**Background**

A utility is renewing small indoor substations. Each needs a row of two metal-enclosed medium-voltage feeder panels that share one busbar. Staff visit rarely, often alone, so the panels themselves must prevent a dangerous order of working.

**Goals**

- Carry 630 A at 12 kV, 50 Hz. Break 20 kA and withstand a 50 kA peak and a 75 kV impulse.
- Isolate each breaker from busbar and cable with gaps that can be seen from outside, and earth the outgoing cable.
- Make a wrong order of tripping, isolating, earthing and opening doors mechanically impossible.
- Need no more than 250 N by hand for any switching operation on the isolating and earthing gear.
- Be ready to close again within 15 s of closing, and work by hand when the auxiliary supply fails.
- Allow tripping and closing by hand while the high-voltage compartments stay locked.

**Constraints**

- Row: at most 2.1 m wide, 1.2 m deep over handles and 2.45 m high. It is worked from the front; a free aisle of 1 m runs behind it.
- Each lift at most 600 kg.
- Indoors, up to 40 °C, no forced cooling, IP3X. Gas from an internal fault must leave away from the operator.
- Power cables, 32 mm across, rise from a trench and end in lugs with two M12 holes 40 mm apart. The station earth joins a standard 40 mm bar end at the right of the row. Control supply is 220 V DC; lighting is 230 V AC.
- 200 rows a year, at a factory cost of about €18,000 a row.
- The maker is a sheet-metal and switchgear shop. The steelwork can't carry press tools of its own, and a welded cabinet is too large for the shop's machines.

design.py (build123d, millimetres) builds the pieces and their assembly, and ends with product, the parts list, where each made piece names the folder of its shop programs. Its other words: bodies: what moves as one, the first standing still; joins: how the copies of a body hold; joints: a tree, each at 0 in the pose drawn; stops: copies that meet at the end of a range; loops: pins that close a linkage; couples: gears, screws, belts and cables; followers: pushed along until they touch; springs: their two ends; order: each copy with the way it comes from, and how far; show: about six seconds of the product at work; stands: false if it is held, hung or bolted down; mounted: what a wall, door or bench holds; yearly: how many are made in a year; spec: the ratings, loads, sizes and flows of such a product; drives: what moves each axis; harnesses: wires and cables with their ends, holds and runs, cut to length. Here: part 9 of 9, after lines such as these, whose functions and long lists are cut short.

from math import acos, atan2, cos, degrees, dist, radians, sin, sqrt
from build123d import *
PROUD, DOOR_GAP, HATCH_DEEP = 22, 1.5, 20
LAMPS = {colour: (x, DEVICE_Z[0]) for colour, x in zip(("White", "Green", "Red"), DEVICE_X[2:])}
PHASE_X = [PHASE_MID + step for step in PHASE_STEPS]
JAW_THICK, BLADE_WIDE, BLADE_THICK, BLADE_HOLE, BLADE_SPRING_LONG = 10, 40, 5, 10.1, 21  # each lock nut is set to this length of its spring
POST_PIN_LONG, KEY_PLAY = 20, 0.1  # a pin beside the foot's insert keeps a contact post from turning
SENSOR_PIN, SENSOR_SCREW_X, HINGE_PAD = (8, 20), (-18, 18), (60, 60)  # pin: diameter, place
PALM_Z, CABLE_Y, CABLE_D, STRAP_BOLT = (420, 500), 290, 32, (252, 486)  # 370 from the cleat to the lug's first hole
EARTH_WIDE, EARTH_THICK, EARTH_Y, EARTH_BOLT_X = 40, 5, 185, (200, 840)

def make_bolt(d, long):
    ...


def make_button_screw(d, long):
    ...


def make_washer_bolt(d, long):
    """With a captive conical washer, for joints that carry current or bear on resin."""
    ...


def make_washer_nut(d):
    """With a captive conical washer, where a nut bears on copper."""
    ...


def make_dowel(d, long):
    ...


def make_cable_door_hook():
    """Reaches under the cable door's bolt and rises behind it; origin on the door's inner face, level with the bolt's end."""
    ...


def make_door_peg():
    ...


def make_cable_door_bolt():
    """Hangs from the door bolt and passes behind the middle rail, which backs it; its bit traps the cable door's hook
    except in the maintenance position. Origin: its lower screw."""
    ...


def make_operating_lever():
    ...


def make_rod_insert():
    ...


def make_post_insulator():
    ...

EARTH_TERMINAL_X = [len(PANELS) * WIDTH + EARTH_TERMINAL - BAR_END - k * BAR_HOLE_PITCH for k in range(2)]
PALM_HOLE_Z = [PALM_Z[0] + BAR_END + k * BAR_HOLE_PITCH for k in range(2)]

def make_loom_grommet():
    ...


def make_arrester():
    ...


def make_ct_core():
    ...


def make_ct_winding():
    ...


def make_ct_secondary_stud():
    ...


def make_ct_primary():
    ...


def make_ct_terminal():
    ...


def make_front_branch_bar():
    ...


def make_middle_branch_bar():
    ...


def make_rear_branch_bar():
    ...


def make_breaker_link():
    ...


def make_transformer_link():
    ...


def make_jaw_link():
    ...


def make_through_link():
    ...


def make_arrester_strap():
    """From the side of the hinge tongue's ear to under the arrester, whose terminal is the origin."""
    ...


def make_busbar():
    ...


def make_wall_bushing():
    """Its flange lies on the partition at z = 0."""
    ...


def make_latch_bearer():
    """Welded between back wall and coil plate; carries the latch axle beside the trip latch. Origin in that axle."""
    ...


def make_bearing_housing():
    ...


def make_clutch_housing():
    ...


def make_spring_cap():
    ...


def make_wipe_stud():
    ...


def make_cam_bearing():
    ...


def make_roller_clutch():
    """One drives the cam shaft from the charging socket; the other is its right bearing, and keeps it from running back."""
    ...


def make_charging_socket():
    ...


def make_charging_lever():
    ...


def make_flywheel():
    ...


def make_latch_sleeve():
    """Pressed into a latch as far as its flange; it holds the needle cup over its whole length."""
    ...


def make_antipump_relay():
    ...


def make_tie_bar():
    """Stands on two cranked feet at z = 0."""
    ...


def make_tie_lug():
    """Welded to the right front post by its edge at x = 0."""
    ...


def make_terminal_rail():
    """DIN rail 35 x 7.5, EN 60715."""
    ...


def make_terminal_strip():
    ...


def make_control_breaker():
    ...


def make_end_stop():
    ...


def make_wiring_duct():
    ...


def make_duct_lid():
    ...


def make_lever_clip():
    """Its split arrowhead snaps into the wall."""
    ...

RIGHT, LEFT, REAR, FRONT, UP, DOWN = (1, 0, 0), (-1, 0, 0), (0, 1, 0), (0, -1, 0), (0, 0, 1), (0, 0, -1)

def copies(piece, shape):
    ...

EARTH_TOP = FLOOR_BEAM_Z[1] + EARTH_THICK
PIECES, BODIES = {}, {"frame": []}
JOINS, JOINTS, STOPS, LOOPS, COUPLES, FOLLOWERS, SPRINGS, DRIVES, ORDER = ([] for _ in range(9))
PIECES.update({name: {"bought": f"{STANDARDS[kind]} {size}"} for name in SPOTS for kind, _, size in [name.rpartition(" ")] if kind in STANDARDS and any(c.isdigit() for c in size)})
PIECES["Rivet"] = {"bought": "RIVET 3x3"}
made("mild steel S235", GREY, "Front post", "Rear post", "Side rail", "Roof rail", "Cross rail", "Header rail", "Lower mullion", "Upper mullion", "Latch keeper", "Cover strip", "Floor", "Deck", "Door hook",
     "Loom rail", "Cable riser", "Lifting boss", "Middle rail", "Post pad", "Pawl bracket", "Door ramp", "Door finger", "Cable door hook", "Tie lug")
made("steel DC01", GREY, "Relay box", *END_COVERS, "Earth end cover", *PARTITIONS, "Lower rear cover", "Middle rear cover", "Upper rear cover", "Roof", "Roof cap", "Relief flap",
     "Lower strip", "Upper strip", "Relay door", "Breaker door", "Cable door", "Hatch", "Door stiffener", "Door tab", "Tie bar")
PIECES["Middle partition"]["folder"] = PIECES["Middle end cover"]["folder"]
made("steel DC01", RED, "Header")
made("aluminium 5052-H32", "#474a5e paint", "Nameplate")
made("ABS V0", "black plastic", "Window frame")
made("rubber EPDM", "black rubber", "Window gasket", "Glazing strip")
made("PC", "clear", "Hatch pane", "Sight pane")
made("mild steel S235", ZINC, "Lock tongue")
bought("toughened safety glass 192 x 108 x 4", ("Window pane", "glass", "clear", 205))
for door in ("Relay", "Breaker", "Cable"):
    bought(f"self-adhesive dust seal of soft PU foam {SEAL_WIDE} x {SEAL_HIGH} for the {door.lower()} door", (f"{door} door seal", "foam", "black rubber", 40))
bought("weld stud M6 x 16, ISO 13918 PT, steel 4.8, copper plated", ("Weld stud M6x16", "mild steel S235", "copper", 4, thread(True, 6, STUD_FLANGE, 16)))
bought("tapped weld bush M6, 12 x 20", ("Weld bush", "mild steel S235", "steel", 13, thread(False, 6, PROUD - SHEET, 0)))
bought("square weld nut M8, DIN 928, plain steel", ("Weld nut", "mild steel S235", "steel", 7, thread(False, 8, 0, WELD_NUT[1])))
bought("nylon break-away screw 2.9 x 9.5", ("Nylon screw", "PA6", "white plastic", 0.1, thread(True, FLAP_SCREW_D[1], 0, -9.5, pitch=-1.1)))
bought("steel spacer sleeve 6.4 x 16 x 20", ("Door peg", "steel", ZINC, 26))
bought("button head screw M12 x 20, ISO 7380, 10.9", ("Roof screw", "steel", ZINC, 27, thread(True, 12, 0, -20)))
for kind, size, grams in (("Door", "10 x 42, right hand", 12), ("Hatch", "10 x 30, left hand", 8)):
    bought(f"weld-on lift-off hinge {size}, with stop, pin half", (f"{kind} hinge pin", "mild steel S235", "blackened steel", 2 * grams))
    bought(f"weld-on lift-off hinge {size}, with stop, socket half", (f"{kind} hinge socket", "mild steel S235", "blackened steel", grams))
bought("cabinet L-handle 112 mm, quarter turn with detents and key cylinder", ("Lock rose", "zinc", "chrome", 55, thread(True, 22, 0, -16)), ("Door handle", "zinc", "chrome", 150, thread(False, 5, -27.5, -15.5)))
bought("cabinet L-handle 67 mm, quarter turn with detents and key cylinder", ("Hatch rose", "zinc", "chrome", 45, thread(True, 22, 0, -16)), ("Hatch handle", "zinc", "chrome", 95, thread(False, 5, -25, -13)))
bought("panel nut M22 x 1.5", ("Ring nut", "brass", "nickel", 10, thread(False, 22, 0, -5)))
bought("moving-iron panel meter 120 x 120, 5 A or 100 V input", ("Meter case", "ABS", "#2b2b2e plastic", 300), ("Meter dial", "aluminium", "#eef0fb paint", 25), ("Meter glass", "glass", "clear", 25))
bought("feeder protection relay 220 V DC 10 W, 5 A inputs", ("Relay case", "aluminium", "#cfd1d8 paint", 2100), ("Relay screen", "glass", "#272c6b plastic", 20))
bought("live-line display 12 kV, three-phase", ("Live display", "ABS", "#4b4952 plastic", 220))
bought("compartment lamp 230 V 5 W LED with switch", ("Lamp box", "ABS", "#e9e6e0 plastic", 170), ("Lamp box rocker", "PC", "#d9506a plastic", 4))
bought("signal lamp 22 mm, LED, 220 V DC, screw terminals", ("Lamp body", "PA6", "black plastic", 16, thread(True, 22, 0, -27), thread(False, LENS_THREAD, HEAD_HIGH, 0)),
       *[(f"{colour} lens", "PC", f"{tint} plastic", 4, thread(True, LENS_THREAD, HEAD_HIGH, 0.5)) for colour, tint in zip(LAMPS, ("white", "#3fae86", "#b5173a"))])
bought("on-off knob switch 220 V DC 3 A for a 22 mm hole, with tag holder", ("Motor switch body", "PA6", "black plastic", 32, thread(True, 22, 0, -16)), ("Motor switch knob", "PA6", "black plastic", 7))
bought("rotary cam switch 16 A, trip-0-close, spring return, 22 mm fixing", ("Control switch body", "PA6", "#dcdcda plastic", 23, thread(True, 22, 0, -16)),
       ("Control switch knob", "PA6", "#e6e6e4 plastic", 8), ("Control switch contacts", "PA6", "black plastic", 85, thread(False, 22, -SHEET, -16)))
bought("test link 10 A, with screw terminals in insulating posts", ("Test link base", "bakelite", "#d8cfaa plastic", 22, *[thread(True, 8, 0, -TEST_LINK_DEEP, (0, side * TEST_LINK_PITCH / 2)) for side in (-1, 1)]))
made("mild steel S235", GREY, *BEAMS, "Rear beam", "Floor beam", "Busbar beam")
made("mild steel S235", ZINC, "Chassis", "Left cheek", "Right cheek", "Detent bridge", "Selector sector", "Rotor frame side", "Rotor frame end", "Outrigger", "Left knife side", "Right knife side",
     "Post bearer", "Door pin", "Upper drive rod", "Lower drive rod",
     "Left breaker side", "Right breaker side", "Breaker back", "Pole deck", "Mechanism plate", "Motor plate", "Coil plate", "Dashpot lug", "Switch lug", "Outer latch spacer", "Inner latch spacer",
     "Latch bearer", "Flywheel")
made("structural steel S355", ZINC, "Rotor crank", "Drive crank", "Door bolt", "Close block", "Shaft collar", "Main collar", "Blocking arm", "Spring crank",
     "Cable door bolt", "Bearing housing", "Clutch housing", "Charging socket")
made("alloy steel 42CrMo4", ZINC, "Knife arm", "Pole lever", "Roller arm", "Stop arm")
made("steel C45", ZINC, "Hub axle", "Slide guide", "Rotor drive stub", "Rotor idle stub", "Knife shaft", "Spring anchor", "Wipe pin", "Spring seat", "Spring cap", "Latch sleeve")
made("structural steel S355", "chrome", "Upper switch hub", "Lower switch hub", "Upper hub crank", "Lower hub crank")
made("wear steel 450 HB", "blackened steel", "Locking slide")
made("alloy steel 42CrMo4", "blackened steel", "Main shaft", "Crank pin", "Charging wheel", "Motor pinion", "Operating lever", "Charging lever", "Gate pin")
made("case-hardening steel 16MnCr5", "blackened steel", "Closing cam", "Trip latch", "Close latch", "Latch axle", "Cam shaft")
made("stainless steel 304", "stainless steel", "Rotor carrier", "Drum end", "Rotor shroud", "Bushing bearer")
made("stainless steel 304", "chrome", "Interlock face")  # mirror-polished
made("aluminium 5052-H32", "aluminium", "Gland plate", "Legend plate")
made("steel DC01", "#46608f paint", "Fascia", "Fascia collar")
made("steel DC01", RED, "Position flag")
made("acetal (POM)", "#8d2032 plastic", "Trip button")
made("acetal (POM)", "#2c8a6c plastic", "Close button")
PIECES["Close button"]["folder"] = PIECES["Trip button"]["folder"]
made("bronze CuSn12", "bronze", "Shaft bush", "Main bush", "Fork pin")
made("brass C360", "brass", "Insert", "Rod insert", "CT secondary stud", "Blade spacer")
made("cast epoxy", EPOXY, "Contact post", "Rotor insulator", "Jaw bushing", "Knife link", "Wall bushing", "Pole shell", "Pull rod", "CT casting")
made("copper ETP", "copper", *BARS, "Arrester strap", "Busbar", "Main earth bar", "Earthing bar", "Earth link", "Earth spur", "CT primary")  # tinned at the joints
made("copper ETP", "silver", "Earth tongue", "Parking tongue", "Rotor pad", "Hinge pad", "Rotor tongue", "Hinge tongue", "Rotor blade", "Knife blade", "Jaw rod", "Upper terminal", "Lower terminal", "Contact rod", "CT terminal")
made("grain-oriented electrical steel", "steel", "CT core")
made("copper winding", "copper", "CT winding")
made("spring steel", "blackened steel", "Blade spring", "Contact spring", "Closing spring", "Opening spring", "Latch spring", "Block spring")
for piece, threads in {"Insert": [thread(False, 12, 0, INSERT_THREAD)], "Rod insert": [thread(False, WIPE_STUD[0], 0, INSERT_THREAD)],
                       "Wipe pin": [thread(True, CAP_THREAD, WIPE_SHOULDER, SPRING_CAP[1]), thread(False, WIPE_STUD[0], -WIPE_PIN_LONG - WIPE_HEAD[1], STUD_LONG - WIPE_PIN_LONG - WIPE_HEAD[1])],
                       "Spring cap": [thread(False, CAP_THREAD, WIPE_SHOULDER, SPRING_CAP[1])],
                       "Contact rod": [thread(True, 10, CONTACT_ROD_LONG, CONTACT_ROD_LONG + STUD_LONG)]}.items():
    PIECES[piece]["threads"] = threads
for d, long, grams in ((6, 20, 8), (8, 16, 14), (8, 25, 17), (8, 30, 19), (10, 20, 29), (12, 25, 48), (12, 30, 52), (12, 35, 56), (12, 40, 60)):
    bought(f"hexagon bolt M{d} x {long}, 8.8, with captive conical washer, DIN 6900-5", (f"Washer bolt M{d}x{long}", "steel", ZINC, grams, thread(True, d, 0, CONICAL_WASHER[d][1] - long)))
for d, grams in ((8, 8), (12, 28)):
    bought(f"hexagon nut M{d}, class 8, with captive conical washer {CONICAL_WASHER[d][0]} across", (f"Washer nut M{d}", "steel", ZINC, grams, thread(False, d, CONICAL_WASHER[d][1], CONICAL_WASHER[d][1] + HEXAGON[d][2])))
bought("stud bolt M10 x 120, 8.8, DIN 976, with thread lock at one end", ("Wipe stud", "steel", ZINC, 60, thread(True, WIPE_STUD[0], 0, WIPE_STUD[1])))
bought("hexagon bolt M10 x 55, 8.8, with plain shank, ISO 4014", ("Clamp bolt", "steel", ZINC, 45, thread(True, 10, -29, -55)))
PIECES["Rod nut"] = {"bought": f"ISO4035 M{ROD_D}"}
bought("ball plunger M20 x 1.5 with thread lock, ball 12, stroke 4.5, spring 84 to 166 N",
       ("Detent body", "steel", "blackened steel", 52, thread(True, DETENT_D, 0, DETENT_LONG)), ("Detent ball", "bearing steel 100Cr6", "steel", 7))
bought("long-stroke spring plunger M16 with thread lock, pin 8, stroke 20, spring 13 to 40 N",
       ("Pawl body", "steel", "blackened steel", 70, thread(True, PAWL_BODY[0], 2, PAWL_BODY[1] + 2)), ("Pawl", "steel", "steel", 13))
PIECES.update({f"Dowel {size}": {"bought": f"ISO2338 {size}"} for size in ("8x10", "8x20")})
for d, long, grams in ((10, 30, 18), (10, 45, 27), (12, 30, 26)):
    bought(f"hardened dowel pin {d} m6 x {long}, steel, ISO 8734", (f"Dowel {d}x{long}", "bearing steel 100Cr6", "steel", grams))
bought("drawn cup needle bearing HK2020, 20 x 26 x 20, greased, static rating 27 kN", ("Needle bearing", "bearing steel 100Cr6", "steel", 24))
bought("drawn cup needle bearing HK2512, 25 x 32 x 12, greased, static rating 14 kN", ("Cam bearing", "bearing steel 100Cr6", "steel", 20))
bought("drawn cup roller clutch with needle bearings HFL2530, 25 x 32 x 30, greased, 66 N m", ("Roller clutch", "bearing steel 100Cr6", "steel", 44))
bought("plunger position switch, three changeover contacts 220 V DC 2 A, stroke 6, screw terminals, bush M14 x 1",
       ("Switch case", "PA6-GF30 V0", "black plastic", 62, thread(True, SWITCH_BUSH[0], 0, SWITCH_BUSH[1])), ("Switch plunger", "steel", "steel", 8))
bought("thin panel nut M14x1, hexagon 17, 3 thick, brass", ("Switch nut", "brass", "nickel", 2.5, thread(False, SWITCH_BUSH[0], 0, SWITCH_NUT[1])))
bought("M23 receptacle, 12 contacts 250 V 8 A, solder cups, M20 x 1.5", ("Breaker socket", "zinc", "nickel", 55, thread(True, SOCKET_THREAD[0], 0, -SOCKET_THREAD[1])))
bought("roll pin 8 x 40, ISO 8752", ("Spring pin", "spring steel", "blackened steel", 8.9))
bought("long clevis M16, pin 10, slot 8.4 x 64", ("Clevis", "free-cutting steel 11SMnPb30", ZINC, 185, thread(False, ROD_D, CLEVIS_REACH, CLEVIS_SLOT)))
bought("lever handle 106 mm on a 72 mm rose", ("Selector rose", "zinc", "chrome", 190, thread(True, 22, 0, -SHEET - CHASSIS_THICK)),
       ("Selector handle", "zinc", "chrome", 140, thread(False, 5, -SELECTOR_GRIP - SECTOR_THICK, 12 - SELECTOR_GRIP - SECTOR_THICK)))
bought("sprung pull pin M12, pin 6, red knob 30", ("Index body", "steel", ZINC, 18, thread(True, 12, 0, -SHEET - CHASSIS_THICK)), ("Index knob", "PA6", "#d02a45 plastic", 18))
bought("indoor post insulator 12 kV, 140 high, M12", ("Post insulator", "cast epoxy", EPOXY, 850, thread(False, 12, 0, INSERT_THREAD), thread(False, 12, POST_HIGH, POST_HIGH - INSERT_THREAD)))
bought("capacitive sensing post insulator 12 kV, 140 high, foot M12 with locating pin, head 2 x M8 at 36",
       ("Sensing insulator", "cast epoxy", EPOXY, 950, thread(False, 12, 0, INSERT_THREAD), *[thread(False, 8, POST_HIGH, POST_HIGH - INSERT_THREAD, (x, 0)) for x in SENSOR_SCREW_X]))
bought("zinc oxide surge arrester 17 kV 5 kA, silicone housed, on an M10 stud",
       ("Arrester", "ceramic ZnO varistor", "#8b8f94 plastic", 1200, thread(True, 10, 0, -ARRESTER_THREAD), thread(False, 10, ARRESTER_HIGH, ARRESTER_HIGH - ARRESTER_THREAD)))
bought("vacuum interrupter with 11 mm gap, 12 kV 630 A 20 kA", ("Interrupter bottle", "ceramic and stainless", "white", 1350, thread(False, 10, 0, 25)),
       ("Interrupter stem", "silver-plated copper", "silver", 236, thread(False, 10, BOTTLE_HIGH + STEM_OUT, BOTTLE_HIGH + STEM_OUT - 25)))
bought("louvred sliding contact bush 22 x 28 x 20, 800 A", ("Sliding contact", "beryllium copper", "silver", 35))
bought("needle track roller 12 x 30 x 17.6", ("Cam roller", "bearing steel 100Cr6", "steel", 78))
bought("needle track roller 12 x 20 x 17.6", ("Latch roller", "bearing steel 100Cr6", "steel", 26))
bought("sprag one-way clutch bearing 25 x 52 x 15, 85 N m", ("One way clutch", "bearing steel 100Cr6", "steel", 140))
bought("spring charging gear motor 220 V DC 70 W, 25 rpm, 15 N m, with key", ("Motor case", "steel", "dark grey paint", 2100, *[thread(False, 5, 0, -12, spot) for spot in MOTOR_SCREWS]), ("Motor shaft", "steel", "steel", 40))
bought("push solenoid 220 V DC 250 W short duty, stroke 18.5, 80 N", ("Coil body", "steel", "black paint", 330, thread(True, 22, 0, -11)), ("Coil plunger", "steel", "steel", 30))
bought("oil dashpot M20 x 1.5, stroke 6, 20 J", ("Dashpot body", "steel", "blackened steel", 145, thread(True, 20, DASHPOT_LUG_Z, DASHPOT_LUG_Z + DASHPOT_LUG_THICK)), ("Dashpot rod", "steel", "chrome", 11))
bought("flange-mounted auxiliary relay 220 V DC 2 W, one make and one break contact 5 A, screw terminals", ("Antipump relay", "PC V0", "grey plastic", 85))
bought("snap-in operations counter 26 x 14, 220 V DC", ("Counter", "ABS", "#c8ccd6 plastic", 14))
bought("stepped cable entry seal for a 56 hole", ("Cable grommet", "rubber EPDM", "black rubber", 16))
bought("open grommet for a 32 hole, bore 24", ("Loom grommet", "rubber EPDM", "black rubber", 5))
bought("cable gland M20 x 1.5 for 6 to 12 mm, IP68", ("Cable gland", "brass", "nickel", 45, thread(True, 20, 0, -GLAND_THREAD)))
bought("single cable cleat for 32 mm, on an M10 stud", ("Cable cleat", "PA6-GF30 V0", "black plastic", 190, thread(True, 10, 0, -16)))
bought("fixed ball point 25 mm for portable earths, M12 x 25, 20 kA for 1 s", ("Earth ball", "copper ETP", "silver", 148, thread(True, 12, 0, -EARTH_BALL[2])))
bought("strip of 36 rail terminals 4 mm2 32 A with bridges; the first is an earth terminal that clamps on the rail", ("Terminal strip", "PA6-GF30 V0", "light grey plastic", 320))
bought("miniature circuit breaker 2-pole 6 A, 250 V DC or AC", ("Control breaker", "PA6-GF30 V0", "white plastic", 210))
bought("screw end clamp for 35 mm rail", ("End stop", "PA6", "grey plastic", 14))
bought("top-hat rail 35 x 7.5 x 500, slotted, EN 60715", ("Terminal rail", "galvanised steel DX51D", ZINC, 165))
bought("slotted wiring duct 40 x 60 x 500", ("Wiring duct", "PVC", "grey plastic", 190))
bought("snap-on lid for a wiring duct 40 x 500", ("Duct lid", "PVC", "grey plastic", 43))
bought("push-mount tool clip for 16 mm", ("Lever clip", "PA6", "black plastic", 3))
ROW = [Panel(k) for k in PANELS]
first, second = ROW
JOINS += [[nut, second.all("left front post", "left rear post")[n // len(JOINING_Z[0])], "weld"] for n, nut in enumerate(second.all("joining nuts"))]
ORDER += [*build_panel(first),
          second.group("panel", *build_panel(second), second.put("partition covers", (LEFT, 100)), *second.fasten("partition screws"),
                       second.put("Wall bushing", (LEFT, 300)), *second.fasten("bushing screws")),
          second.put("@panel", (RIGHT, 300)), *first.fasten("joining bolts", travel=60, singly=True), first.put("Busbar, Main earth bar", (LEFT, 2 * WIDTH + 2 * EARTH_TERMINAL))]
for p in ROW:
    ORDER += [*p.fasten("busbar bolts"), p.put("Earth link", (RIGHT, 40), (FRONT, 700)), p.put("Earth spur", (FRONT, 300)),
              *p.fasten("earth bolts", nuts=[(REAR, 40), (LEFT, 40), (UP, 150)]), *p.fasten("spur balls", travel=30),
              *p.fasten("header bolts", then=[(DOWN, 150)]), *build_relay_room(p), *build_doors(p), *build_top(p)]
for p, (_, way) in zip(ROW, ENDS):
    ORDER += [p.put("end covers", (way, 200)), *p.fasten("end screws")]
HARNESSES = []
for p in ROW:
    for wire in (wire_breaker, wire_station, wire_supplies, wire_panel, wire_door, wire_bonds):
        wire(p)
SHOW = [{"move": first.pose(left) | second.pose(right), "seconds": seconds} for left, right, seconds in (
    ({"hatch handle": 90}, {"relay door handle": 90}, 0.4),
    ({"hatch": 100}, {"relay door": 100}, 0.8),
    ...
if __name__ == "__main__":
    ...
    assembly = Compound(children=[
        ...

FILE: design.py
        *copies("CT primary", make_ct_primary()),  # CT primary
        *copies("CT terminal", make_ct_terminal()),  # CT terminal
        *copies("CT core", make_ct_core()),  # CT core
        *copies("CT winding", make_ct_winding()),  # CT winding
        *copies("CT secondary stud", make_ct_secondary_stud()),  # CT secondary stud
        *copies("Arrester", make_arrester()),  # Arrester
        *copies("Arrester strap", make_arrester_strap()),  # Arrester strap
        *copies("Front branch bar", make_front_branch_bar()),  # Front branch bar
        *copies("Breaker link", make_breaker_link()),  # Breaker link
        *copies("Transformer link", make_transformer_link()),  # Transformer link
        *copies("Jaw link", make_jaw_link()),  # Jaw link
        *copies("Washer bolt M12x35", make_washer_bolt(12, 35)),  # Washer bolt M12x35
        *copies("Post insulator", make_post_insulator()),  # Post insulator
        *copies("Bolt M12x25", make_bolt(12, 25)),  # Bolt M12x25
        *copies("Busbar", make_busbar()),  # Busbar
        *copies("Wall bushing", make_wall_bushing()),  # Wall bushing
        *copies("Middle branch bar", make_middle_branch_bar()),  # Middle branch bar
        *copies("Through link", make_through_link()),  # Through link
        *copies("Rear branch bar", make_rear_branch_bar()),  # Rear branch bar
        *copies("Tie lug", make_tie_lug()),  # Tie lug
        *copies("Cable door hook", make_cable_door_hook()),  # Cable door hook
        *copies("Door peg", make_door_peg()),  # Door peg
        *copies("Bolt M6x30", make_bolt(6, 30)),  # Bolt M6x30
        *copies("Dowel 8x20", make_dowel(SENSOR_PIN[0], POST_PIN_LONG)),  # Dowel 8x20
        *copies("Cable door bolt", make_cable_door_bolt()),  # Cable door bolt
        *copies("Bearing housing", make_bearing_housing()),  # Bearing housing
        *copies("Cam bearing", make_cam_bearing()),  # Cam bearing
        *copies("Clutch housing", make_clutch_housing()),  # Clutch housing
        *copies("Roller clutch", make_roller_clutch()),  # Roller clutch
        *copies("Charging socket", make_charging_socket()),  # Charging socket
        *copies("Charging lever", make_charging_lever()),  # Charging lever
        *copies("Flywheel", make_flywheel()),  # Flywheel
        *copies("Latch bearer", make_latch_bearer()),  # Latch bearer
        *copies("Latch sleeve", make_latch_sleeve()),  # Latch sleeve
        *copies("Antipump relay", make_antipump_relay()),  # Antipump relay
        *copies("Rod insert", make_rod_insert()),  # Rod insert
        *copies("Wipe stud", make_wipe_stud()),  # Wipe stud
        *copies("Spring cap", make_spring_cap()),  # Spring cap
        *copies("Washer nut M8", make_washer_nut(8)),  # Washer nut M8
        *copies("Washer nut M12", make_washer_nut(12)),  # Washer nut M12
        *copies("Washer bolt M12x40", make_washer_bolt(12, 40)),  # Washer bolt M12x40
        *copies("Button screw M4x6", make_button_screw(4, 6)),  # Button screw M4x6
        *copies("Terminal rail", make_terminal_rail()),  # Terminal rail
        *copies("Wiring duct", make_wiring_duct()),  # Wiring duct
        *copies("Duct lid", make_duct_lid()),  # Duct lid
        *copies("Lever clip", make_lever_clip()),  # Lever clip
        *copies("Operating lever", make_operating_lever()),  # Operating lever
        *copies("Terminal strip", make_terminal_strip()),  # Terminal strip
        *copies("Control breaker", make_control_breaker()),  # Control breaker
        *copies("End stop", make_end_stop()),  # End stop
        *copies("Tie bar", make_tie_bar()),  # Tie bar
        *copies("Loom grommet", make_loom_grommet()),  # Loom grommet
    ])

product = {
    "name": "Fixed 12 kV metal-enclosed switchgear, two panels", "yearly": 200,
    "pieces": PIECES, "bodies": BODIES, "joins": JOINS, "joints": JOINTS, "stops": STOPS, "loops": LOOPS, "couples": COUPLES, "followers": FOLLOWERS, "springs": SPRINGS, "drives": DRIVES,
    "harnesses": HARNESSES, "order": ORDER, "show": SHOW, "stands": False, "mounted": [copy for p in ROW for copy in p.all("Floor")],
    "spec": {"volts": 12000, "amps": 630, "hz": 50, "ka": 20, "bil_kv": 75, "watts_lost": 600, "cooling": "AN", "ip": "IP30",
             "grams": 1000000,
             "mates": [[*first.one("Main earth bar"), "bar end 40", [EARTH_TERMINAL_X[0], EARTH_Y, EARTH_TOP], UP], [*first.one("Terminal rail"), "DIN rail"],
                       [*first.one("relay door"), "22 mm hole", [LAMPS["Red"][0], -PROUD, LAMPS["Red"][1]], FRONT],
                       *[[*p.one(f"hinge {n} tongue"), "bar end 50", p.at(x - JAW_THICK / 2, CABLE_Y, PALM_HOLE_Z[0]), LEFT] for p in ROW for n, x in enumerate(PHASE_X)]],
             "work": [{"drive": p(hub), "by": "arm", "out": p(out), "travel": travel} for p in ROW for hub, out, travel in (("upper hub", "disconnector", 64), ("lower hub", "knife A", 83))],
             "loads": [{"joint": p(hub), "newton_metres": 125} for p in ROW for hub in ("upper hub", "lower hub")]},
}
